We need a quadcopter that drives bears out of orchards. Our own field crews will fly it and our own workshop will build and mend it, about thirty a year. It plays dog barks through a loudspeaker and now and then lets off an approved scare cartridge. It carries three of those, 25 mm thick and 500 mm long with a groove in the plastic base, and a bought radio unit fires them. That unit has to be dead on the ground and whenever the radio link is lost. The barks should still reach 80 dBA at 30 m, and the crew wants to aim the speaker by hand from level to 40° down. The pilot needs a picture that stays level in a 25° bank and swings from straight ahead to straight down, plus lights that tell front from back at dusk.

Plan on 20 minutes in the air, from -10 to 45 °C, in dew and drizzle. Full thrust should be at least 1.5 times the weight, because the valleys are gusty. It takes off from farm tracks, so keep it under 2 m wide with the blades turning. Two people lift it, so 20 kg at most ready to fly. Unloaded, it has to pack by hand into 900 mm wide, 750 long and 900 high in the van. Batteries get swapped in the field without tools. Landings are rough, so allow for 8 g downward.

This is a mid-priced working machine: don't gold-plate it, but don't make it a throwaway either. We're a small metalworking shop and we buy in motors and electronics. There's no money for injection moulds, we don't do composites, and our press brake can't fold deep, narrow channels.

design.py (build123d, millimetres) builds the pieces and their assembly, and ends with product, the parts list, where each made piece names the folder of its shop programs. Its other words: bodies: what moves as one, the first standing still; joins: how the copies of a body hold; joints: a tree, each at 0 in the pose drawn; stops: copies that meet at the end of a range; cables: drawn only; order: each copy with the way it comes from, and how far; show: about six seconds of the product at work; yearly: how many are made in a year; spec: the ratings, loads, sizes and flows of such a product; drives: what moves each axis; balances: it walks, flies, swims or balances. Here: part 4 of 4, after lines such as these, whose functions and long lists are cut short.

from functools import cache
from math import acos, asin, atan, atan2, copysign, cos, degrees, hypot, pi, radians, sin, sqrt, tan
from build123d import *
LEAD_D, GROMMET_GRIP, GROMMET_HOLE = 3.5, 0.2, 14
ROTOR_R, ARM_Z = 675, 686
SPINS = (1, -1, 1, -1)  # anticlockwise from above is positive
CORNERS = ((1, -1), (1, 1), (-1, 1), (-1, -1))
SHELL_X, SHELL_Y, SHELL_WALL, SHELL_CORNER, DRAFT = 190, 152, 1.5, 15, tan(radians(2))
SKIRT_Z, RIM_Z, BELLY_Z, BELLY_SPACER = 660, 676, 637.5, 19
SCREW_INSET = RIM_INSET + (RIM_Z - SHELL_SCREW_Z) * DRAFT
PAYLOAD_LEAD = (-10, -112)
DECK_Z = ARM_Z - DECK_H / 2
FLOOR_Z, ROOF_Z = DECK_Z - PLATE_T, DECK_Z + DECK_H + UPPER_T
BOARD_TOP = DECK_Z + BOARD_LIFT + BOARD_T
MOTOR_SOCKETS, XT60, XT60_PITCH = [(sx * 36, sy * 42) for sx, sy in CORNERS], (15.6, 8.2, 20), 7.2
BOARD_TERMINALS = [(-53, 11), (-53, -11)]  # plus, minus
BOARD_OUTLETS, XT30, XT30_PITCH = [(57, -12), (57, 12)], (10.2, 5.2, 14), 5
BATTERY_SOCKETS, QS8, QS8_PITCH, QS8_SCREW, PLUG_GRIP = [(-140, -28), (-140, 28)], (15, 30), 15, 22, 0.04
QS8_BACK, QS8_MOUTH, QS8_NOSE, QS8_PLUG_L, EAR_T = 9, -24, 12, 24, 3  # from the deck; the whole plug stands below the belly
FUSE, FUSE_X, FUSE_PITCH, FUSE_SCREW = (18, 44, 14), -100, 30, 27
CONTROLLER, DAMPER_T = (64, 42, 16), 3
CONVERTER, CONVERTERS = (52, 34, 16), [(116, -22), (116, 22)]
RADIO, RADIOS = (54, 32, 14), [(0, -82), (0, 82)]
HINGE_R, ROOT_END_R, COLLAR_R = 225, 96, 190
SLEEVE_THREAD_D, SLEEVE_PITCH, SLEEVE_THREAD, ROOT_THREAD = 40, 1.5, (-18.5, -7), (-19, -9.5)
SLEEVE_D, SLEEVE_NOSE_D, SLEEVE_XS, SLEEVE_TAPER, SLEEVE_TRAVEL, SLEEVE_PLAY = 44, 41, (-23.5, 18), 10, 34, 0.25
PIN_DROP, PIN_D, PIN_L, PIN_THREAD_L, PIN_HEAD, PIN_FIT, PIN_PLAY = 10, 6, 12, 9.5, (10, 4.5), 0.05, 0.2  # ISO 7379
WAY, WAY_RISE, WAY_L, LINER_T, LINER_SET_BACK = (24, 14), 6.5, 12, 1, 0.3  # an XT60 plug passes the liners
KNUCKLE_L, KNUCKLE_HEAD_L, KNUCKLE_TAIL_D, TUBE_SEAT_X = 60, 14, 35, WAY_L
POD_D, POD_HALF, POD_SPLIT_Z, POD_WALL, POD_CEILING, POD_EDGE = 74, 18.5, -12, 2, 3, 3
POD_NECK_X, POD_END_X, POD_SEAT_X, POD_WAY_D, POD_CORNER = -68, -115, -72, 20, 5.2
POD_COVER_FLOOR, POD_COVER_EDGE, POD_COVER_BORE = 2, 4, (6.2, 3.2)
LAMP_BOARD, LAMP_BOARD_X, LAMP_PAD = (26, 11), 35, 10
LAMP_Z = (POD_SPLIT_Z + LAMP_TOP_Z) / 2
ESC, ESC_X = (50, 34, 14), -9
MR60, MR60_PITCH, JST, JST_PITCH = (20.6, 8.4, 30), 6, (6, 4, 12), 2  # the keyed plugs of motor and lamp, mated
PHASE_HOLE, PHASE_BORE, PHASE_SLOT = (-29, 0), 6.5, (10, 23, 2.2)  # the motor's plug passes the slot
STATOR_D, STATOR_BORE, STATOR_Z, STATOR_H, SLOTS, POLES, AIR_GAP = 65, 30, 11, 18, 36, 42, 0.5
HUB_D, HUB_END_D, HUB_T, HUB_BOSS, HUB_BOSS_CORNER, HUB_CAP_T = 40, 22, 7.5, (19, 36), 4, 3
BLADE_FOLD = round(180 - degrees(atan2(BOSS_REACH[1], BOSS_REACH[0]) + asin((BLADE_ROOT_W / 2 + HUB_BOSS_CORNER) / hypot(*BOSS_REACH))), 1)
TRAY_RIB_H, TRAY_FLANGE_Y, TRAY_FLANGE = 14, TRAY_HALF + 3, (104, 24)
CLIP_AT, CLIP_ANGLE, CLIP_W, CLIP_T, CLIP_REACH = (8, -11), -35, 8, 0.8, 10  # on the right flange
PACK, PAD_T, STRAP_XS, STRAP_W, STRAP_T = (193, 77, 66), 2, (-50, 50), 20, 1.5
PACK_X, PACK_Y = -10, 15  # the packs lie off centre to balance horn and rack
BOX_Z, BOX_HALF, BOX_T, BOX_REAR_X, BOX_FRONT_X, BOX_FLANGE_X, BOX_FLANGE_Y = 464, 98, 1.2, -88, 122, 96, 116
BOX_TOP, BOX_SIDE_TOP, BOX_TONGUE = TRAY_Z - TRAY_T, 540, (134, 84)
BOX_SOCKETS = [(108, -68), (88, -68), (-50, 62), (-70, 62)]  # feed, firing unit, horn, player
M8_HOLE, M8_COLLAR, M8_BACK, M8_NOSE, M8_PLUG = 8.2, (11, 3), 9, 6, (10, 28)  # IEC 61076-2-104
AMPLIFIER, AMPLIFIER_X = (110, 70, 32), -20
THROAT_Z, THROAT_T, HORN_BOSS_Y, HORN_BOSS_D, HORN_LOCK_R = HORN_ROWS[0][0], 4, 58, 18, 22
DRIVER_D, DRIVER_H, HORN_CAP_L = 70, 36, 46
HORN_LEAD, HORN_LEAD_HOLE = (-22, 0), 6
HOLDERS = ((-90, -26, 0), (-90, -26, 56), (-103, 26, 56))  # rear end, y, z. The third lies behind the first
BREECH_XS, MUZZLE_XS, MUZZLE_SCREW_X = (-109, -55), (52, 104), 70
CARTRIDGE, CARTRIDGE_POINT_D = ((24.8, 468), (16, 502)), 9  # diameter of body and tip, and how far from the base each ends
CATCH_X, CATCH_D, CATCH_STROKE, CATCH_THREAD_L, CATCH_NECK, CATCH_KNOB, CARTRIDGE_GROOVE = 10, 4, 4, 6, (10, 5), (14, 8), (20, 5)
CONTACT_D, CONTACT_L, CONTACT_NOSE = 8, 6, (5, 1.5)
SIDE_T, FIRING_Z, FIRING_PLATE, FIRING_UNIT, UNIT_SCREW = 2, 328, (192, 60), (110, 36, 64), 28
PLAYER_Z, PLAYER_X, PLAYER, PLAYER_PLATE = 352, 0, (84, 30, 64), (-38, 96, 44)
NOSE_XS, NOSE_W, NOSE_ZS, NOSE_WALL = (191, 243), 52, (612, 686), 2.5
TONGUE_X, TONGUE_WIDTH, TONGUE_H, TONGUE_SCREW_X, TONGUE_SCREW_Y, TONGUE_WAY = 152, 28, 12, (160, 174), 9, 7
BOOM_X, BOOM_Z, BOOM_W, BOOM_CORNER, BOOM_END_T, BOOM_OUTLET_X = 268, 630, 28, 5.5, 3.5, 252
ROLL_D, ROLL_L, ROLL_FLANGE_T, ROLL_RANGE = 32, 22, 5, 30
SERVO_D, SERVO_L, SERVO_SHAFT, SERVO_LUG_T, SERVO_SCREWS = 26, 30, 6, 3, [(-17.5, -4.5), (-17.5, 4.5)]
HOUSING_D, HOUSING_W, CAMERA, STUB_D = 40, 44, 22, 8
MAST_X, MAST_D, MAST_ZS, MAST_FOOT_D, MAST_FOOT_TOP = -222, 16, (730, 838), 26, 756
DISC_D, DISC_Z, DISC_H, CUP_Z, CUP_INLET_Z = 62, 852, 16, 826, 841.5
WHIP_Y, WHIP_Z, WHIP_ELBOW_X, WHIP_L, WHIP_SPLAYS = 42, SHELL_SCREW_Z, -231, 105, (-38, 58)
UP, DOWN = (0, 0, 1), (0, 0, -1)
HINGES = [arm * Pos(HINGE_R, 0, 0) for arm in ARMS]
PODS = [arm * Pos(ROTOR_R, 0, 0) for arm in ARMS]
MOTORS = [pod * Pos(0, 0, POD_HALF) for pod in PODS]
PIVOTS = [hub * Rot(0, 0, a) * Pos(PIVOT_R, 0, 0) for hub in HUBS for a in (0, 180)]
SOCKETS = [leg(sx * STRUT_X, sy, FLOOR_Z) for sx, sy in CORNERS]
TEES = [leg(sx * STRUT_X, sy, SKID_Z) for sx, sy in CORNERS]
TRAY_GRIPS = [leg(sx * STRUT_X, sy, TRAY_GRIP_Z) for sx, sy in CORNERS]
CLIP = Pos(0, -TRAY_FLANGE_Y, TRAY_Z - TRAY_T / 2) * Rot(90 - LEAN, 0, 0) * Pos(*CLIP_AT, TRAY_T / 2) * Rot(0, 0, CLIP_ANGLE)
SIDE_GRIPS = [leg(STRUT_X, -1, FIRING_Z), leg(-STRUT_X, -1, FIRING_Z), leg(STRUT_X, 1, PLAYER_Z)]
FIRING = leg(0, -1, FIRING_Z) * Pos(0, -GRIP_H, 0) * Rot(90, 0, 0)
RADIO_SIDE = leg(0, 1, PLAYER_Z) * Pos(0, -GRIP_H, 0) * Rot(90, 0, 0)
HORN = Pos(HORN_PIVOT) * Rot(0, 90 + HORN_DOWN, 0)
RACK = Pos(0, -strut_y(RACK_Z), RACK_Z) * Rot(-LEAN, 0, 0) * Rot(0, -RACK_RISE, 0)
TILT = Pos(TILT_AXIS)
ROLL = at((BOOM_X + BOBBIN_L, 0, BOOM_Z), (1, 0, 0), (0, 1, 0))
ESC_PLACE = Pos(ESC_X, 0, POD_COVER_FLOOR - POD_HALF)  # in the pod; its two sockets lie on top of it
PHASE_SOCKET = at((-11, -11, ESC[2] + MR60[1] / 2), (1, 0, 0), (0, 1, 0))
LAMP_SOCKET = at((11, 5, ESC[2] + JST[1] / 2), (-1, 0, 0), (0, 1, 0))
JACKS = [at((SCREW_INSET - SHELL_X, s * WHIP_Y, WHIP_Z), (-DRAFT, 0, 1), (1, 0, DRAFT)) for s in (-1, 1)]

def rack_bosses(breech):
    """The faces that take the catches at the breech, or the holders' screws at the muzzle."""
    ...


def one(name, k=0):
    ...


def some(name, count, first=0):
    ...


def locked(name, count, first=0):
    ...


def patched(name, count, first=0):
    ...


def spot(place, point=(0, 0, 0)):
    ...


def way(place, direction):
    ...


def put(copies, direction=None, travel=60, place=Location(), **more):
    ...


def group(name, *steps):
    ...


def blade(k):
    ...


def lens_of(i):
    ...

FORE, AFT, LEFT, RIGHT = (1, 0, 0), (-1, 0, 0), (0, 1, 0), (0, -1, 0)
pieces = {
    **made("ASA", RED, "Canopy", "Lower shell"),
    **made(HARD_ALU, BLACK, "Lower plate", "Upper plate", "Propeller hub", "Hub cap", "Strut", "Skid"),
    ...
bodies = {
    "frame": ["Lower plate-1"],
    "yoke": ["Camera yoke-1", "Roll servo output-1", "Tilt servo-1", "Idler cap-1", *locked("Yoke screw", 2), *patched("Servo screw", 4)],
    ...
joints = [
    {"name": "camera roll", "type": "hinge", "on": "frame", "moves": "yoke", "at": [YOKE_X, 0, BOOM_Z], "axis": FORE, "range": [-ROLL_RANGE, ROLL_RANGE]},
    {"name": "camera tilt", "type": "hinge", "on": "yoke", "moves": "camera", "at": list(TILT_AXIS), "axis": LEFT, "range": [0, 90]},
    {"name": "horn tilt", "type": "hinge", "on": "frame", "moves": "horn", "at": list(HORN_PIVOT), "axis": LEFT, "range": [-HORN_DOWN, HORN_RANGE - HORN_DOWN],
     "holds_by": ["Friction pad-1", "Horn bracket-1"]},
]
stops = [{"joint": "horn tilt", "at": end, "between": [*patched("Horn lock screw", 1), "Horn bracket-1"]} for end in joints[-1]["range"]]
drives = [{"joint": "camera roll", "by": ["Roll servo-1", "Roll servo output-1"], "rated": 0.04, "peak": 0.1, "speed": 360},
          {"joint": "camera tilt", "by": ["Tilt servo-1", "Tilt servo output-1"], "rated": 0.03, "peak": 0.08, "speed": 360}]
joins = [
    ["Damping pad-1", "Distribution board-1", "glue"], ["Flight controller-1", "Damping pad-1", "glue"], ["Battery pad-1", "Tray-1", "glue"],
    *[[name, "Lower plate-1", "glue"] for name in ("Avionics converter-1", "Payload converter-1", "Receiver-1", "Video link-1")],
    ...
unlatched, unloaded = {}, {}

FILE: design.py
for k, (base_at, boss) in enumerate(zip(HOLDERS, rack_bosses(breech=True))):
    retainer, load, catch = f"retainer {k + 1}", f"cartridge {k + 1}", [one("Catch pin", k), one("Cartridge catch", k)]
    bodies[retainer], bodies[load] = catch[:1], [one("Cartridge", k)]
    unlatched[retainer], unloaded[load] = CATCH_STROKE, CARTRIDGE[1][1]
    joints += [
        {"name": retainer, "type": "slide", "on": "frame", "moves": retainer, "at": spot(RACK * boss), "axis": way(RACK * boss, UP), "range": [0, CATCH_STROKE], "holds_by": catch},
        {"name": load, "type": "slide", "on": "frame", "moves": load, "at": spot(RACK, base_at), "axis": way(RACK, FORE), "range": [0, unloaded[load]], "comes_out": True,
         "after": {retainer: CATCH_STROKE}, "holds_by": bodies[retainer] + bodies[load]},
    ]
    stops += [{"joint": load, "at": 0, "between": [one("Cartridge", k), "Breech block-1"]}, *({"joint": retainer, "at": end, "between": catch} for end in (0, CATCH_STROKE))]
arm_groups, propeller_groups, stowed = [], [], {}
for i, (hinge, pod_place) in enumerate(zip(HINGES, PODS)):
    n, skid_name = i + 1, one("Skid", CORNERS[i][1] > 0)
    shims, bushes = some("Friction washer", 4, 4 * i), some("Pivot bush", 2, 2 * i)
    linings, liners, keys = some("Hinge lining", 2, 2 * i), some("Fold liner", 2, 2 * i), locked("Arm key screw", 2, 2 * i)
    root_, knuckle_, sleeve_, tube_, pod_, cover_, motor_, bell_, hub_ = (one(name, i) for name in (
        "Arm root", "Arm knuckle", "Lock sleeve", "Arm tube", "Pod", "Pod cover", "Motor", "Motor bell", "Propeller hub"))
    bodies[f"arm {n}"] = [knuckle_, tube_, pod_, cover_, motor_, bell_housing_free := lens_of(i), liners[1], *keys,
                          *(one(name, i) for name in ("Speed controller", "Phase plug", "Lamp plug", "Lamp board")),
                          *locked("Pod key screw", 1, i), *locked("Pod clamp screw", 2, 2 * i), *locked("Pod cover screw", 4, 4 * i), *locked("Motor screw", 4, 4 * i)]
    bodies[f"sleeve {n}"] = [sleeve_]
    bodies[f"rotor {n}"] = [bell_, hub_, one("Hub cap", i), *shims, *bushes, *some("Blade wave washer", 2, 2 * i),
                            *locked("Hub screw", 4, 4 * i), *locked("Pivot screw", 2, 2 * i)]
    # An arm folds once its sleeve is screwed off the root and slid back, and its blades lie along it; the front right one also needs the rack empty
    released = {f"lock {n}.turn": 360 * (ROOT_THREAD[1] - SLEEVE_THREAD[0]) / SLEEVE_PITCH, f"lock {n}.slide": SLEEVE_TRAVEL, f"blade {n}a": 90, f"blade {n}b": -90}
    stowed |= released
    joints += [
        {"name": f"fold {n}", "type": "hinge", "on": "frame", "moves": f"arm {n}", "at": spot(hinge, (0, 0, -PIN_DROP)), "axis": way(hinge, LEFT), "range": [0, 90],
         "after": released | (unlatched | unloaded if i == 0 else {}), "holds_by": [sleeve_, root_]},
        {"name": f"lock {n}", "type": "turn-slide", "on": f"arm {n}", "moves": f"sleeve {n}", "at": spot(hinge), "axis": way(hinge, FORE),
         "range": [0, SLEEVE_TRAVEL], "holds_by": [one("Sleeve O-ring", i), sleeve_]},
        {"name": f"rotor {n}", "type": "hinge", "on": f"arm {n}", "moves": f"rotor {n}", "at": spot(MOTORS[i], (0, 0, STATOR_Z)), "axis": (0, 0, SPINS[i])},
    ]
    stops += [{"joint": f"fold {n}", "at": end, "between": [knuckle_, root_]} for end in (0, 90)]
    stops += [{"joint": f"lock {n}.slide", "at": 0, "between": [sleeve_, knuckle_]}, {"joint": f"lock {n}.slide", "at": SLEEVE_TRAVEL, "between": [sleeve_, keys[0]]}]
    for k, name in zip((2 * i, 2 * i + 1), (f"blade {n}a", f"blade {n}b")):
        bodies[name] = [blade(k)]
        joints.append({"name": name, "type": "hinge", "on": f"rotor {n}", "moves": name, "at": spot(PIVOTS[k], (0, 0, HUB_T)), "axis": UP, "range": [-BLADE_FOLD, BLADE_FOLD],
                       "holds_by": [one("Friction washer", 2 * k), blade(k)]})
        stops += [{"joint": name, "at": s * BLADE_FOLD, "between": [blade(k), hub_]} for s in (-1, 1)]
    # The speed is that without load. With its propeller the motor hovers on 40 N at 2,300 rpm and 1.5 N m, and gives 75 N at 3,200 rpm and 2.8 N m
    drives.append({"joint": f"rotor {n}", "by": [motor_, bell_], "rated": 1.9, "peak": 3.6, "speed": 3800 * 6})
    joins += [
        *[[one(name, k), root_, "clamp"] for name in ("Clamp saddle", "Clamp cap") for k in (2 * i, 2 * i + 1)],
        [one("Root dowel", i), one("Clamp saddle", 2 * i + 1), "press"], [liners[0], root_, "glue"], [liners[1], knuckle_, "glue"], [tube_, knuckle_, "glue"], [pod_, tube_, "clamp"],
        [one("Speed controller", i), cover_, "glue"], [one("Lamp board", i), lens_of(i), "glue"], [lens_of(i), pod_, "glue"],
        [one("Leg socket", i), one("Strut", i), "clamp"], [one("Skid tee", i), one("Strut", i), "clamp"], [one("Skid tee", i), skid_name, "clamp"],
        [one("Skid sleeve", i), skid_name, "press"], [one("Skid plug", i), skid_name, "press"],
    ]
    arm_groups += [
        group(f"lamp {n}", put(lens_of(i)), put(one("Lamp board", i), AFT, 20, pod_place)),
        group(f"pod cover {n}", put(cover_), put(one("Speed controller", i), UP, 20), put(one("Phase plug", i), FORE, 15, pod_place), put(one("Lamp plug", i), AFT, 10, pod_place)),
        group(f"drive {n}", put(pod_), put([motor_, bell_], UP, 20), put(locked("Motor screw", 4, 4 * i), DOWN, 50),
              put(f"@lamp {n}", DOWN, 30), put(f"@pod cover {n}", DOWN, 30),
              put(locked("Pod cover screw", 4, 4 * i), DOWN, 20)),
        group(f"knuckle {n}", put(knuckle_), put(liners[1], AFT, 25, hinge)),
        group(f"arm {n}", put(root_), put([liners[0], one("Sleeve O-ring", i)], FORE, 35, hinge), put(f"@knuckle {n}", FORE, 25, hinge), put(linings, DOWN, 25),
              put(one("Pressure plate", i), DOWN, 25), put(one("Hinge disc spring", i), DOWN, 25), put(one("Hinge pin", i), LEFT, 40, hinge),
              put(sleeve_, FORE, 90, hinge), put(tube_, FORE, 55, hinge), put(keys[0], RIGHT, 15, hinge), put(keys[1], LEFT, 15, hinge),
              put(f"@drive {n}", FORE, 50, hinge), put(locked("Pod key screw", 1, i), DOWN, 20), put(locked("Pod clamp screw", 2, 2 * i), UP, 30)),
    ]
    propeller_groups.append(group(f"propeller {n}", put(hub_), put(bushes, UP, 20), put(some("Blade wave washer", 2, 2 * i), UP, 20), put(shims[::2], UP, 20),
                                  put([blade(2 * i), blade(2 * i + 1)], UP, 30), put(shims[1::2], UP, 20), put(one("Hub cap", i), UP, 20), put(locked("Pivot screw", 2, 2 * i), UP, 30)))


def on_struts(first, grips, carrier):
    """What the struts carry comes with its tapped clamp halves on it; then each outer half and its bolts."""
    return [carrier, *(step for k, g in enumerate(grips, first) for step in (put(one("Strut clamp", k), LEFT, 30, g), put(locked("Strut clamp bolt", 2, 2 * k), LEFT, 30, g)))]


def rack_group(name, inserts, *more):
    return group(name.lower(), put(f"{name}-1"), put(some(inserts, 2), RIGHT, 15, RACK), put(one(inserts, 2), LEFT, 15, RACK), *more)


def skid_group(side, front, rear):
    return group(f"skid {side + 1}", put(one("Skid", side)), *(step for k, end in ((front, FORE), (rear, AFT)) for step in (
        put(one("Skid tee", k), end, 250), put(one("Skid bolt", k), LEFT, 40, TEES[k]), put(one("Skid nut", k), RIGHT, 15, TEES[k]),
        put(one("Skid sleeve", k), end, 90), put(one("Skid plug", k), end, 20))))


order = [
    *arm_groups, *propeller_groups,
    group("board", put("Distribution board-1"), put(some("Motor socket", 4) + some("Converter socket", 2), UP, 20), put("Damping pad-1", UP, 20), put("Flight controller-1", UP, 20)),
    group("camera", put("Camera housing-1"), put("Camera insert-1", FORE, 15), put("Camera-1", FORE, 40)),
    group("gimbal", put(["Roll servo-1", "Roll servo output-1"]), put(some("Gimbal damper", 4), AFT, 15), put("Camera yoke-1", FORE, 15), put(locked("Yoke screw", 2), FORE, 60), put("@camera", FORE, 50),
          put(["Tilt servo-1", "Tilt servo output-1"], RIGHT, 25), put("Idler cap-1", LEFT, 25), put(patched("Servo screw", 2), RIGHT, 45),
          put(patched("Servo screw", 2, 2), LEFT, 45), put(patched("Camera set screw", 1), FORE, 25)),
    group("nose", put("Nose mount-1"), put(some("Post insert", 2), UP, 15), put("@gimbal", FORE, 15), put(locked("Damper screw", 4), AFT, 90)),
    group("mast", put("Mast foot-1"), put("Mast-1", UP, 40), put("Antenna cup-1", UP, 30), put("Satellite antenna-1", UP, 15)),
    group("horn cap", put("Horn cap-1"), put("Horn grommet-1", DOWN, 15, HORN)),
    group("horn", put("Horn-1"), put("Reflector insert-1", UP, 20, HORN), put(["Pivot insert-1", "Lock insert-1"], RIGHT, 70), put(["Pivot insert-2", "Lock insert-2"], LEFT, 70),
          put(["Throat O-ring-1", "Cap O-ring-1"], DOWN, 20, HORN), put("Horn driver-1", DOWN, 20, HORN), put(locked("Driver screw", 3), UP, 230, HORN), put("Reflector-1", UP, 200, HORN), put(locked("Reflector screw", 1), UP, 20, HORN),
          put("@horn cap", DOWN, 50, HORN), put(locked("Horn cap screw", 1), DOWN, 25, HORN), put("Friction pad-1", RIGHT, 70), put("Friction pad-2", LEFT, 70)),
    group("box", put("Payload box-1"), put(some("Flange clinch nut", 4), DOWN, 90), put(some("Side clinch nut", 2), LEFT, 20), put(some("Side clinch nut", 2, 2), RIGHT, 20),
          put(some("Box socket", 4), DOWN, 15), put(some("Box socket nut", 4), UP, 90), put("Amplifier-1", UP, 90), put(locked("Amplifier screw", 4), DOWN, 15), put(some("Horn bracket", 2), DOWN, 15),
          put(some("Horn bracket bolt", 4), UP, 100), put(some("Horn bracket nut", 4), DOWN, 190), put("Front guard-1", FORE, 40),
          put(locked("Guard screw", 2), RIGHT, 30), put(locked("Guard screw", 2, 2), LEFT, 30)),
    group("tray", put("Tray-1"), put(["Battery pad-1", *some("Pack stop", 2)], UP, 20), put(some("Tray bracket", 4), DOWN, 30), put(locked("Tray screw", 8), UP, 20),
          put("Lead clip-1", UP, 15, CLIP), put("Lead clip bolt-1", UP, 15, CLIP), put("Lead clip nut-1", DOWN, 15, CLIP), put("@box", DOWN, 120), put(locked("Box screw", 4), UP, 90)),
    group("firing", put("Firing plate-1"), put(some("Strut saddle", 2), DOWN, 15, FIRING), put(locked("Side plate screw", 4), UP, 15, FIRING),
          put("Firing unit-1", UP, 15, FIRING), put(patched("Firing unit screw", 2), DOWN, 20, FIRING)),
    group("player", put("Player plate-1"), put("Strut saddle-3", DOWN, 15, RADIO_SIDE), put(locked("Side plate screw", 2, 4), UP, 15, RADIO_SIDE),
          put("Sound player-1", DOWN, 15, RADIO_SIDE), put(patched("Player screw", 2), UP, 20, RADIO_SIDE)),
    rack_group("Breech block", "Catch insert", put(some("Breech contact", 3), AFT, 25, RACK)), rack_group("Rack block", "Rack insert"),
    skid_group(0, 0, 3), skid_group(1, 1, 2),
    group("upper plate", put("Upper plate-1"), put(some("Cover clinch nut", 4) + some("Mast clinch nut", 2), DOWN, 15)),
    # The centre frame
    put("Lower plate-1"), put(some("Board spacer", 4) + some("Nose clinch nut", 2), DOWN, 20), put(some("Clamp saddle", 8), UP), put(some("Root dowel", 4), UP),
    put(locked("Saddle screw", 16), DOWN), put(some("Standoff", 4) + some("Shell bracket", 4), UP),
    put(locked("Lower plate screw", 12), DOWN), put("Plate grommet-1", UP), put("@board", UP), put(locked("Board screw", 4), UP),
    put(["Avionics converter-1", "Payload converter-1", "Receiver-1", "Video link-1", "Main fuse-1", *some("Battery socket", 2)], UP, 80),
    put(some("Battery socket bolt", 4) + some("Fuse holder bolt", 2), UP), put(some("Battery socket nut", 4) + some("Fuse holder nut", 2), DOWN, 25),
    put(some("Belly spacer", 4), DOWN, 20), put(locked("Belly spacer screw", 4), UP),
    put(some("Belly cushion", 4), DOWN, 10), put("Lower shell-1", DOWN, 80), put(some("Belly washer", 4), DOWN, 20), put(patched("Belly screw", 4), DOWN, 40),
    put(some("Whip antenna", 2), AFT, 30, JACKS[0]), put(some("Whip seal", 2), FORE, 10, JACKS[0]), put(some("Whip nut", 2), FORE, 10, JACKS[0]),
    put(["Canopy washer-1", "Canopy washer-4"], RIGHT, 10), put(some("Canopy washer", 2, 1), LEFT, 10),
    put(some("Leg socket", 4), DOWN, 40), put(locked("Leg socket screw", 12), UP, 70), put("@nose", UP, 100), put(locked("Nose screw", 2), UP),
    # The arms, laid in their saddles
    *[put(f"@arm {i + 1}", UP, 70) for i in range(4)], put(some("Clamp cap", 8), UP), put(locked("Clamp screw", 16), UP),
    put("@upper plate", UP), put(locked("Upper plate screw", 20) + locked("Post screw", 2), UP), put(some("Motor plug", 4) + some("Converter plug", 2), UP),
    put("Avionics cover-1", UP), put(locked("Cover screw", 4), UP), put("@mast", UP, 30), put(locked("Mast screw", 2), UP, 30),
    # The legs and what they carry
    *[step for i, s in enumerate(SOCKETS) for step in (put(one("Strut", i), DOWN, 50, s), put(locked("Leg pinch screw", 1, i), FORE, 20, s))],
    *on_struts(0, TRAY_GRIPS, put("@tray", DOWN, 500)), *on_struts(4, SIDE_GRIPS[:2], put("@firing", UP, 50, FIRING)), *on_struts(6, SIDE_GRIPS[2:], put("@player", UP, 50, RADIO_SIDE)),
    put("@horn", DOWN, 200), *[step for k, side in enumerate((RIGHT, LEFT)) for step in (
        put([one("Horn pivot washer", k), one("Horn lock washer", k)], side, 15), put(patched("Horn pivot screw", 1, k) + patched("Horn lock screw", 1, k), side, 25))],
    put("@breech block", DOWN, 240, TEES[0]), put("@rack block", DOWN, 240, TEES[0]), put(some("Cartridge holder", 3), FORE, 230, RACK),
    put(some("Rack washer", 4)[::2], RIGHT, 60, RACK), put(some("Rack bolt", 2), RIGHT, 60, RACK), put(some("Rack washer", 4)[1::2], LEFT, 45, RACK), put(some("Rack nut", 2), LEFT, 45, RACK),
    *[put([one("Cartridge catch", k), one("Catch pin", k)], UP, 20, RACK * boss) for k, boss in enumerate(rack_bosses(breech=True))],
    put(locked("Holder screw", 2), RIGHT, 20, RACK), put(locked("Holder screw", 1, 2), LEFT, 20, RACK), put(some("Muzzle boot", 3), FORE, 20, RACK), put(some("Box plug", 4), DOWN, 15),
    put("@skid 1", DOWN, 60, TEES[0]), put("@skid 2", DOWN, 60, TEES[1]),
    *[step for i, t in enumerate(TEES) for step in (put(some("Tee washer", 4, 4 * i)[::2], LEFT, 15, t), put(some("Tee bolt", 2, 2 * i), LEFT, 30, t),
                                                    put(some("Tee washer", 4, 4 * i)[1::2], RIGHT, 15, t), put(some("Tee nut", 2, 2 * i), RIGHT, 15, t))],
    # Made ready for a sortie
    put("Canopy-1", UP, 80), *[put([one(name, k) for k in corners], side, 20) for name in ("Shell bush", "Canopy screw, nylon patch") for corners, side in (((0, 3), RIGHT), ((1, 2), LEFT))],
    *[put(f"@propeller {i + 1}", UP, 30) for i in range(4)], put(locked("Hub screw", 16), UP, 35),
    *[put(name, path=[[0, 0, TRAY_RIB_H - PAD_T], [-300, 0, 0]]) for name in some("Battery", 2)],
    put(some("Battery strap", 2), in_place="wound"), put(some("Battery plug", 2), DOWN, 40),
    put(some("Cartridge", 3), FORE, 230, RACK),
]


# ================================================================ harness
# Rails
#   44.4 V, 40 A in hover and 101 A for seconds (114 A on sagging packs): two 22.2 V 16 Ah packs in series through the 125 A main fuse, by 150 A plugs and 8 AWG silicone leads to the distribution board.
#     The plugs are the main switch. The guarded motor stop is on the transmitter; it and a lost link reach the speed controllers through the flight controller.
#   5 V, 5 A: avionics converter, behind a 2 A fuse on the board. Flight controller, and through it receiver, satellite antenna and both gimbal servos.
#   12 V, 6 A: payload converter, behind a 4 A fuse on the board. Video link, camera and amplifier; the amplifier's fused outlets feed player and firing unit.
#     The four leads of the payload box plug into its floor, with one pinout: 12 V on pin 1, its return on pin 3, and a signal pair on pins 2 and 4.
#     That pair is the firing enable in the feed and the firing unit's lead, the audio line in the player's, and the speaker line in the horn's, whose pins 1 and 3 are empty.
# Drives
#   Each rotor, 29 A at most: a 40 A fuse and an XT60 on the board, two 12 AWG wires in braided sleeves and a CAN lead to the 60 A speed controller in its pod.
#     It estimates the rotor's angle from the windings and brakes electrically. Motor and lamp plug into it, with loops that let the pod's cover drop 40 mm.
#   Receiver and video link: three cores each to the flight controller. The camera draws its 12 V through the video link's lead, and reports its gyros there.
#   Camera roll and tilt: each servo has its driver and encoder, and one bus lead runs through both. Horn driver: twin lead from the amplifier.
#   Battery: the avionics converter reports its voltage, and the speed controllers their currents.
#   Cartridges: a twin lead each from the firing unit, dead unless its key is in, its arm switch is on and its enable input is live.
#     The flight controller puts 5 V on that input only in flight and while it has its link; at power-up, on the ground and with a lead off, the unit cannot fire.
RED_WIRE, BLACK_WIRE, GREY_WIRE = "#b01820 plastic", "black rubber", "#77787a plastic"
HERE = Location()


def on(body, place, *points):
    return [(body, (place * Pos(point)).position) for point in points]


def fixed(*points):
    return on("frame", HERE, *points)


def cable(d, finish, *runs, bend=4, hanging=False):
    """Straight runs between corners, bent at so many diameters' radius or, where the cable hangs free, as widely as there is room."""
    corners = [corner for run in runs for corner in run]
    legs = [b - a for (_, a), (_, b) in zip(corners, corners[1:])]
    through = [(*corners[0], legs[0])]
    for (body, point), a, b in zip(corners[1:], legs, legs[1:]):
        u, v, half = a.normalized(), b.normalized(), radians(a.get_angle(b)) / 2
        free = hanging and not (BOX_Z < point.Z < BOX_TOP and abs(point.Y) < BOX_HALF)
        reach = max(bend * d * tan(half), 0.45 * min(a.length, b.length) * free)
        through += [(body, point - u * reach, u), (body, point + (v - u).normalized() * reach * tan(half / 2), u + v), (body, point + v * reach, v)]
    through.append((*corners[-1], legs[-1]))
    kept = [p for p, q in zip(through, through[1:]) if (q[1] - p[1]).length > 1] + through[-1:]
    return {"d": d, "finish": finish, "through": [[body, [round(c, 2) for c in point], [round(c, 3) for c in heading.normalized()]] for body, point, heading in kept]}


def along_arm(i, y, z, sway, end):
    """Through root, liners and tube to the speed controller. The fold draws 26 mm from the waves in root and tube, which draw it back."""
    mouth = ROOT_END_R - HINGE_R
    waves = [(KNUCKLE_L + 35 + 32 * k, y, z - WAY_RISE - 9 * (-1) ** k) for k in range(9)]
    return (on("frame", HINGES[i], (mouth + 4, 2 * y, z + 2), (mouth + 38, sway, -10), (mouth + 72, 2 * y, z + 2), (-28, y, z))
            + on(f"arm {i + 1}", HINGES[i], (TUBE_SEAT_X + 10, y, z), (KNUCKLE_L + 3, y, z - 2), *waves)
            + on(f"arm {i + 1}", PODS[i], (POD_SEAT_X + 8, end[0], end[1] + 6), (POD_SEAT_X + 28, *end), (ESC_X - ESC[0] / 2, *end)))


SIGNAL_Z, SIGNAL_X, SIGNAL_Y = BOARD_TOP + DAMPER_T + 10, CONTROLLER[0] / 2 - 4, CONTROLLER[1] / 2 - 4
CONVERTER_TOP, CONVERTER_REAR, RADIO_TOP, RADIO_END = DECK_Z + CONVERTER[2], CONVERTERS[0][0] - CONVERTER[0] / 2, DECK_Z + RADIO[2], RADIO[0] / 2
PLUG_X, PLUG_Y, PLUG_TOP, PLUG_BOTTOM = *BATTERY_SOCKETS[1], DECK_Z + QS8_BACK, DECK_Z + QS8_MOUTH - QS8_PLUG_L
INNER_POLE, OUTER_POLE, ARCH_Z = PLUG_Y - QS8_PITCH / 2, PLUG_Y + QS8_PITCH / 2, DECK_Z + 36
ESC_TOP, AMPLIFIER_Z = POD_COVER_FLOOR - POD_HALF + ESC[2], BOX_Z + 24
MAIN_LEAD_D, ARM_LEAD_D, PHASE_LEAD_D, TIGHT = 6.3, 4, 2.6, 3.1
FEED_Y, FEED_Z = -34, DECK_Z + 12
ENABLE_D, ENABLE_PORT, ENABLE_BESIDE, ENABLE_ARCH = 1.8, (-6.2, SIGNAL_Z + 2), 2.7, 10

# Packs, the fused link between them, and the leads to the board
cables = []
for s in (-1, 1):
    for pole, finish in ((QS8_PITCH / 2, RED_WIRE), (-QS8_PITCH / 2, BLACK_WIRE)):
        start, end = PACK_Y + (s / 2 + 0.3) * PACK[1] + pole, s * PLUG_Y + pole
        cables.append(cable(MAIN_LEAD_D, finish, fixed((PACK_X - PACK[0] / 2, start, 569), (PLUG_X - 10, start, 569), (PLUG_X, end, 596), (PLUG_X, end, PLUG_BOTTOM)), bend=TIGHT))
for s, finish in ((1, BLACK_WIRE), (-1, RED_WIRE)):
    pole, stud = (PLUG_X, s * INNER_POLE), (FUSE_X, s * FUSE_PITCH / 2)
    cables.append(cable(MAIN_LEAD_D, finish, fixed((*pole, PLUG_TOP), (*pole, ARCH_Z), (*stud, ARCH_Z), (*stud, DECK_Z + FUSE[2])), bend=TIGHT))
for (x, y), finish in zip(BOARD_TERMINALS, (RED_WIRE, BLACK_WIRE)):
    pole = copysign(OUTER_POLE, y)
    cables.append(cable(MAIN_LEAD_D, finish, fixed((PLUG_X, pole, PLUG_TOP), (PLUG_X, pole, ARCH_Z), (x, y, ARCH_Z), (x, y, BOARD_TOP)), bend=TIGHT))

# Arms
for i, ((sx, sy), (x, y)) in enumerate(zip(CORNERS, MOTOR_SOCKETS)):
    arm, top = f"arm {i + 1}", BOARD_TOP + XT60[2]
    for pole, finish in ((1, RED_WIRE), (-1, BLACK_WIRE)):
        pin, side = x + pole * XT60_PITCH / 2, -pole * sx * sy
        cables.append(cable(ARM_LEAD_D, finish, fixed((pin, y, top), (pin, y, top + 18.5)), along_arm(i, side * 2.2, WAY_RISE - 1, side * 3, (side * 4, ESC_TOP - 6)), bend=TIGHT))
    cables.append(cable(2, GREY_WIRE, fixed((sx * SIGNAL_X, sy * 13, SIGNAL_Z), (sx * 44, sy * 13, SIGNAL_Z), (sx * 56, sy * 46, ARM_Z + 8)),
                        along_arm(i, -sx * sy * 0.5, WAY_RISE + 2.5, -sx * sy * 7, (0, ESC_TOP - 3))))
    for k, z in enumerate((7, 9, 5)):
        u, v, _ = spot(Pos(PHASE_HOLE) * Rot(0, 0, 120 * k), (1.5, 0, 0))
        end, lane = spot(ESC_PLACE * PHASE_SOCKET, ((1 - k) * MR60_PITCH, 0, MR60[2])), k * PHASE_LEAD_D
        cables.append(cable(PHASE_LEAD_D, BLACK_WIRE, on(arm, PODS[i], (u, v, POD_HALF + STATOR_Z - 2.5), (u, v, z), (u, 18 + lane, z), (20 + lane, 13 + lane, 4), (20 + lane, *end[1:]), end), bend=TIGHT))
    for s, finish in ((1, RED_WIRE), (-1, BLACK_WIRE)):
        end, turn, lane = spot(ESC_PLACE * LAMP_SOCKET, (-s * JST_PITCH / 2, 0, JST[2])), -24 - s, 16 + s
        cables.append(cable(1.2, finish, on(arm, PODS[i], (LAMP_BOARD_X, s * LAMP_PAD, LAMP_Z), (28, s * LAMP_PAD, LAMP_Z), (20, lane, end[2]), (turn, lane, end[2]), (turn, *end[1:]), end), bend=TIGHT))
# Converters, radios and their aerials
for s, (x, y) in zip((-1, 1), BOARD_OUTLETS):
    for pole, finish in ((1, RED_WIRE), (-1, BLACK_WIRE)):
        pin, top = y + pole * XT30_PITCH / 2, BOARD_TOP + XT30[2]
        cables.append(cable(1.8, finish, fixed((x, pin, top), (x, pin, top + 9), (CONVERTER_REAR + 8, pin + s * 10, top + 9), (CONVERTER_REAR + 8, pin + s * 10, CONVERTER_TOP))))
    for pin, finish in ((-2, BLACK_WIRE), (0, RED_WIRE), (2, GREY_WIRE)):
        cables.append(cable(1.3, finish, fixed((pin, s * 72, RADIO_TOP), (pin, s * 72, SIGNAL_Z + 1.5), (pin, s * SIGNAL_Y, SIGNAL_Z + 1.5))))
    cables.append(cable(1.8, BLACK_WIRE, fixed((9 + SCREW_INSET - SHELL_X, s * WHIP_Y, WHIP_Z), (-168, s * WHIP_Y, WHIP_Z), (-155, s * 50, WHIP_Z), (-125, s * 50, WHIP_Z),
                                               (-88, s * 40, DECK_Z + 4), (-50, s * 78, DECK_Z + 4), (-RADIO_END, s * 78, DECK_Z + 4))))
cables += [
    cable(2.4, GREY_WIRE, fixed((110, 10, CONVERTER_TOP), (110, 10, SIGNAL_Z + 5), (70, 3, SIGNAL_Z), (SIGNAL_X, 3, SIGNAL_Z))),
    cable(2.4, BLACK_WIRE, fixed((CONVERTER_REAR, -24, DECK_Z + 4), (78, -24, DECK_Z + 4), (68, -48, DECK_Z + 4), (42, -74, DECK_Z + 4), (RADIO_END, -74, DECK_Z + 4))),
    cable(2, GREY_WIRE, fixed((MAST_X + DISC_D / 2, 0, DISC_Z + 4), (MAST_X + 51, 0, DISC_Z + 4), (MAST_X + 46, 0, CUP_INLET_Z), (MAST_X, 0, CUP_INLET_Z),
                              (MAST_X, 0, ROOF_Z + TONGUE_H / 2), (-140, 0, ROOF_Z + TONGUE_H / 2), (-70, 0, SIGNAL_Z), (-SIGNAL_X, 0, SIGNAL_Z)), bend=TIGHT),
]


def through_nose(y):
    """Between the converters, through tongue and boom, and out under it."""
    z = DECK_Z + TONGUE_H / 2
    return fixed((100, y, z), (NOSE_XS[0] + 13, y, z), (NOSE_XS[1] - 14, y, BOOM_Z), (BOOM_OUTLET_X, y, BOOM_Z), (BOOM_OUTLET_X, y, BOOM_Z - BOOM_W))


def from_box(k, drop=25):
    """Down from a plug under the payload box."""
    z = BOX_Z - M8_COLLAR[1] - M8_PLUG[1]
    return fixed((*BOX_SOCKETS[k], z), (*BOX_SOCKETS[k], z - drop))


cables += [
    cable(2.4, BLACK_WIRE, fixed((RADIO_END, -84, DECK_Z + 7.5), (42, -84, DECK_Z + 7.5), (73, -45, DECK_Z + 7.5), (80, 1.5, DECK_Z + 7.5)), through_nose(1.5),
          on("frame", ROLL, (28, -22, -6)), on("yoke", TILT, (-40, 41, 0), (0, 41, 0)), on("camera", TILT, (0, CAMERA / 2, 0))),
    cable(2.4, BLACK_WIRE, fixed((SIGNAL_X, -3, SIGNAL_Z), (70, -3, SIGNAL_Z)), through_nose(-1.5), on("frame", ROLL, (0, -BOOM_W, 8), (0, -ROLL_D / 2, 8))),
    cable(2, BLACK_WIRE, on("frame", ROLL, (-ROLL_D / 2, 0, 8), (-26, 0, 8), (-36, 0, -10)), on("yoke", TILT, (-40, -44, 0), (-SERVO_D / 2, -41, 0)), bend=TIGHT),
]
# The payload: from the sockets in the box to the amplifier, a lead that loops round the right leg, and the amplifier's outlets
for (x, y), inlet in zip(BOX_SOCKETS[:2], (-20, -30)):
    cables.append(cable(3, BLACK_WIRE, fixed((x, y, BOX_Z + M8_BACK), (x, y, AMPLIFIER_Z), (x - 35, inlet, AMPLIFIER_Z), (AMPLIFIER_X + AMPLIFIER[0] / 2, inlet, AMPLIFIER_Z))))
for x, y in BOX_SOCKETS[2:]:
    cables.append(cable(3, BLACK_WIRE, fixed((x, y, BOX_Z + M8_BACK), (x, y, AMPLIFIER_Z), (x, AMPLIFIER[1] / 2, AMPLIFIER_Z))))
cables += [
    cable(LEAD_D, RED_WIRE, fixed((CONVERTER_REAR, FEED_Y, FEED_Z), (80, FEED_Y, FEED_Z), (42, -80, DECK_Z + 14), (34, PAYLOAD_LEAD[1], DECK_Z + 22), (*PAYLOAD_LEAD, DECK_Z + 22),
                                  (*PAYLOAD_LEAD, BELLY_Z - 16), (-56, -172, 591)), on("frame", CLIP, *((x, -CLIP_REACH, LEAD_D / 2 + CLIP_T) for x in (-25, 25))),
          fixed((66, -232, 464), (170, -185, 406)), from_box(0, 32)[::-1], hanging=True),
    cable(LEAD_D, BLACK_WIRE, from_box(1, 45), on("frame", FIRING, (-95, 10, 30), (-FIRING_UNIT[0] / 2, 10, 30)), hanging=True),
    cable(LEAD_D, BLACK_WIRE, from_box(2), fixed((-70, 20, 366)), on("horn", HORN, (*HORN_LEAD, THROAT_Z - HORN_CAP_L - 35), (*HORN_LEAD, THROAT_Z - DRIVER_H)), hanging=True),
    cable(LEAD_D, BLACK_WIRE, from_box(3), on("frame", RADIO_SIDE, (PLAYER_X, 85, -PLAYER[1] / 2), (PLAYER_X, PLAYER[2] / 2, -PLAYER[1] / 2)), hanging=True),
]
for (end, y, z), x, loop in zip(HOLDERS, (15, 30, 45), ([(-15, 56, 20), (-20, 8, -50), (-40, -34, -30)], [(-50, 28, 98), (-108, 22, 98)], [(-55, 34, 88)])):
    cables.append(cable(2.4, BLACK_WIRE, on("frame", FIRING, (x, -FIRING_UNIT[2] / 2, 28), (x, -FIRING_UNIT[2] / 2 - 22, 28)),
                        on("frame", RACK, *loop, (BREECH_XS[0] - 12, y, loop[-1][2]), (BREECH_XS[0] - 12, y, z), (end - CONTACT_L, y, z))))
# The firing enable: a pair from the flight controller joins the feed in its plug on the converter, and a link in the box passes it to the firing unit's socket
link = [(x, y - ENABLE_BESIDE, BOX_Z + M8_BACK) for x, y in BOX_SOCKETS[:2]]
cables += [
    cable(ENABLE_D, GREY_WIRE, fixed((SIGNAL_X, *ENABLE_PORT), (70, *ENABLE_PORT), *((x, FEED_Y + ENABLE_BESIDE, FEED_Z) for x in (76, CONVERTER_REAR)))),
    cable(ENABLE_D, GREY_WIRE, fixed(link[0], *((x, y, z + ENABLE_ARCH) for x, y, z in link), link[1])),
]
# The two wire aerials that trail from the player
cables += [
    cable(4, BLACK_WIRE, on("frame", RADIO_SIDE, (10, -PLAYER[2] / 2, -PLAYER[1] / 2)), fixed((8, 275, 282), (12, 305, 238), (28, 345, 190), (54, 385, 158), (96, 410, 109), (215, 452, 7)), hanging=True),
    cable(1.2, GREY_WIRE, on("frame", RADIO_SIDE, (-12, -PLAYER[2] / 2, -PLAYER[1] / 2)), fixed((-46, 285, 277), (-79, 360, 204), (-58, 480, 87), (-35, 685, 2)), hanging=True),
]

product = {
    "name": "Bear-deterrent quadcopter drone with loudspeaker",
    "yearly": 30,
    "balances": True,
    "pieces": pieces,
    "bodies": bodies,
    "joins": joins,
    "joints": joints,
    "stops": stops,
    "drives": drives,
    "cables": cables,
    "order": order,
    "show": [
        {"move": {"horn tilt": 12}, "seconds": 0.5},
        {"light": True, "seconds": 0.3},
        {"move": {**{f"rotor {n}": 1440 for n in (1, 2, 3, 4)}, "camera tilt": 70, "camera roll": 20}, "seconds": 2, "steady": True},
        {"move": {**{f"rotor {n}": 2880 for n in (1, 2, 3, 4)}, "camera tilt": 0, "camera roll": -20}, "seconds": 2, "steady": True},
        {"move": stowed | unlatched | {"camera roll": 0}, "seconds": 0.7},
        {"move": unloaded, "seconds": 0.5},
        {"move": {f"fold {n}": 90 for n in (1, 2, 3, 4)}, "seconds": 1.2},
    ],
    "spec": {"grams": 14000, "volts": 44.4, "watts": 1750, "run_hours": 0.33, "rpm": 2300, "use": "outdoor", "celsius": [-10, 45],
             # A rotor's full thrust, and the packs in a hard landing
             "loads": [{"on": "Propeller hub-1", "newtons": 75, "way": UP}, {"on": "Battery pad-1", "newtons": 310, "way": DOWN}]},
}
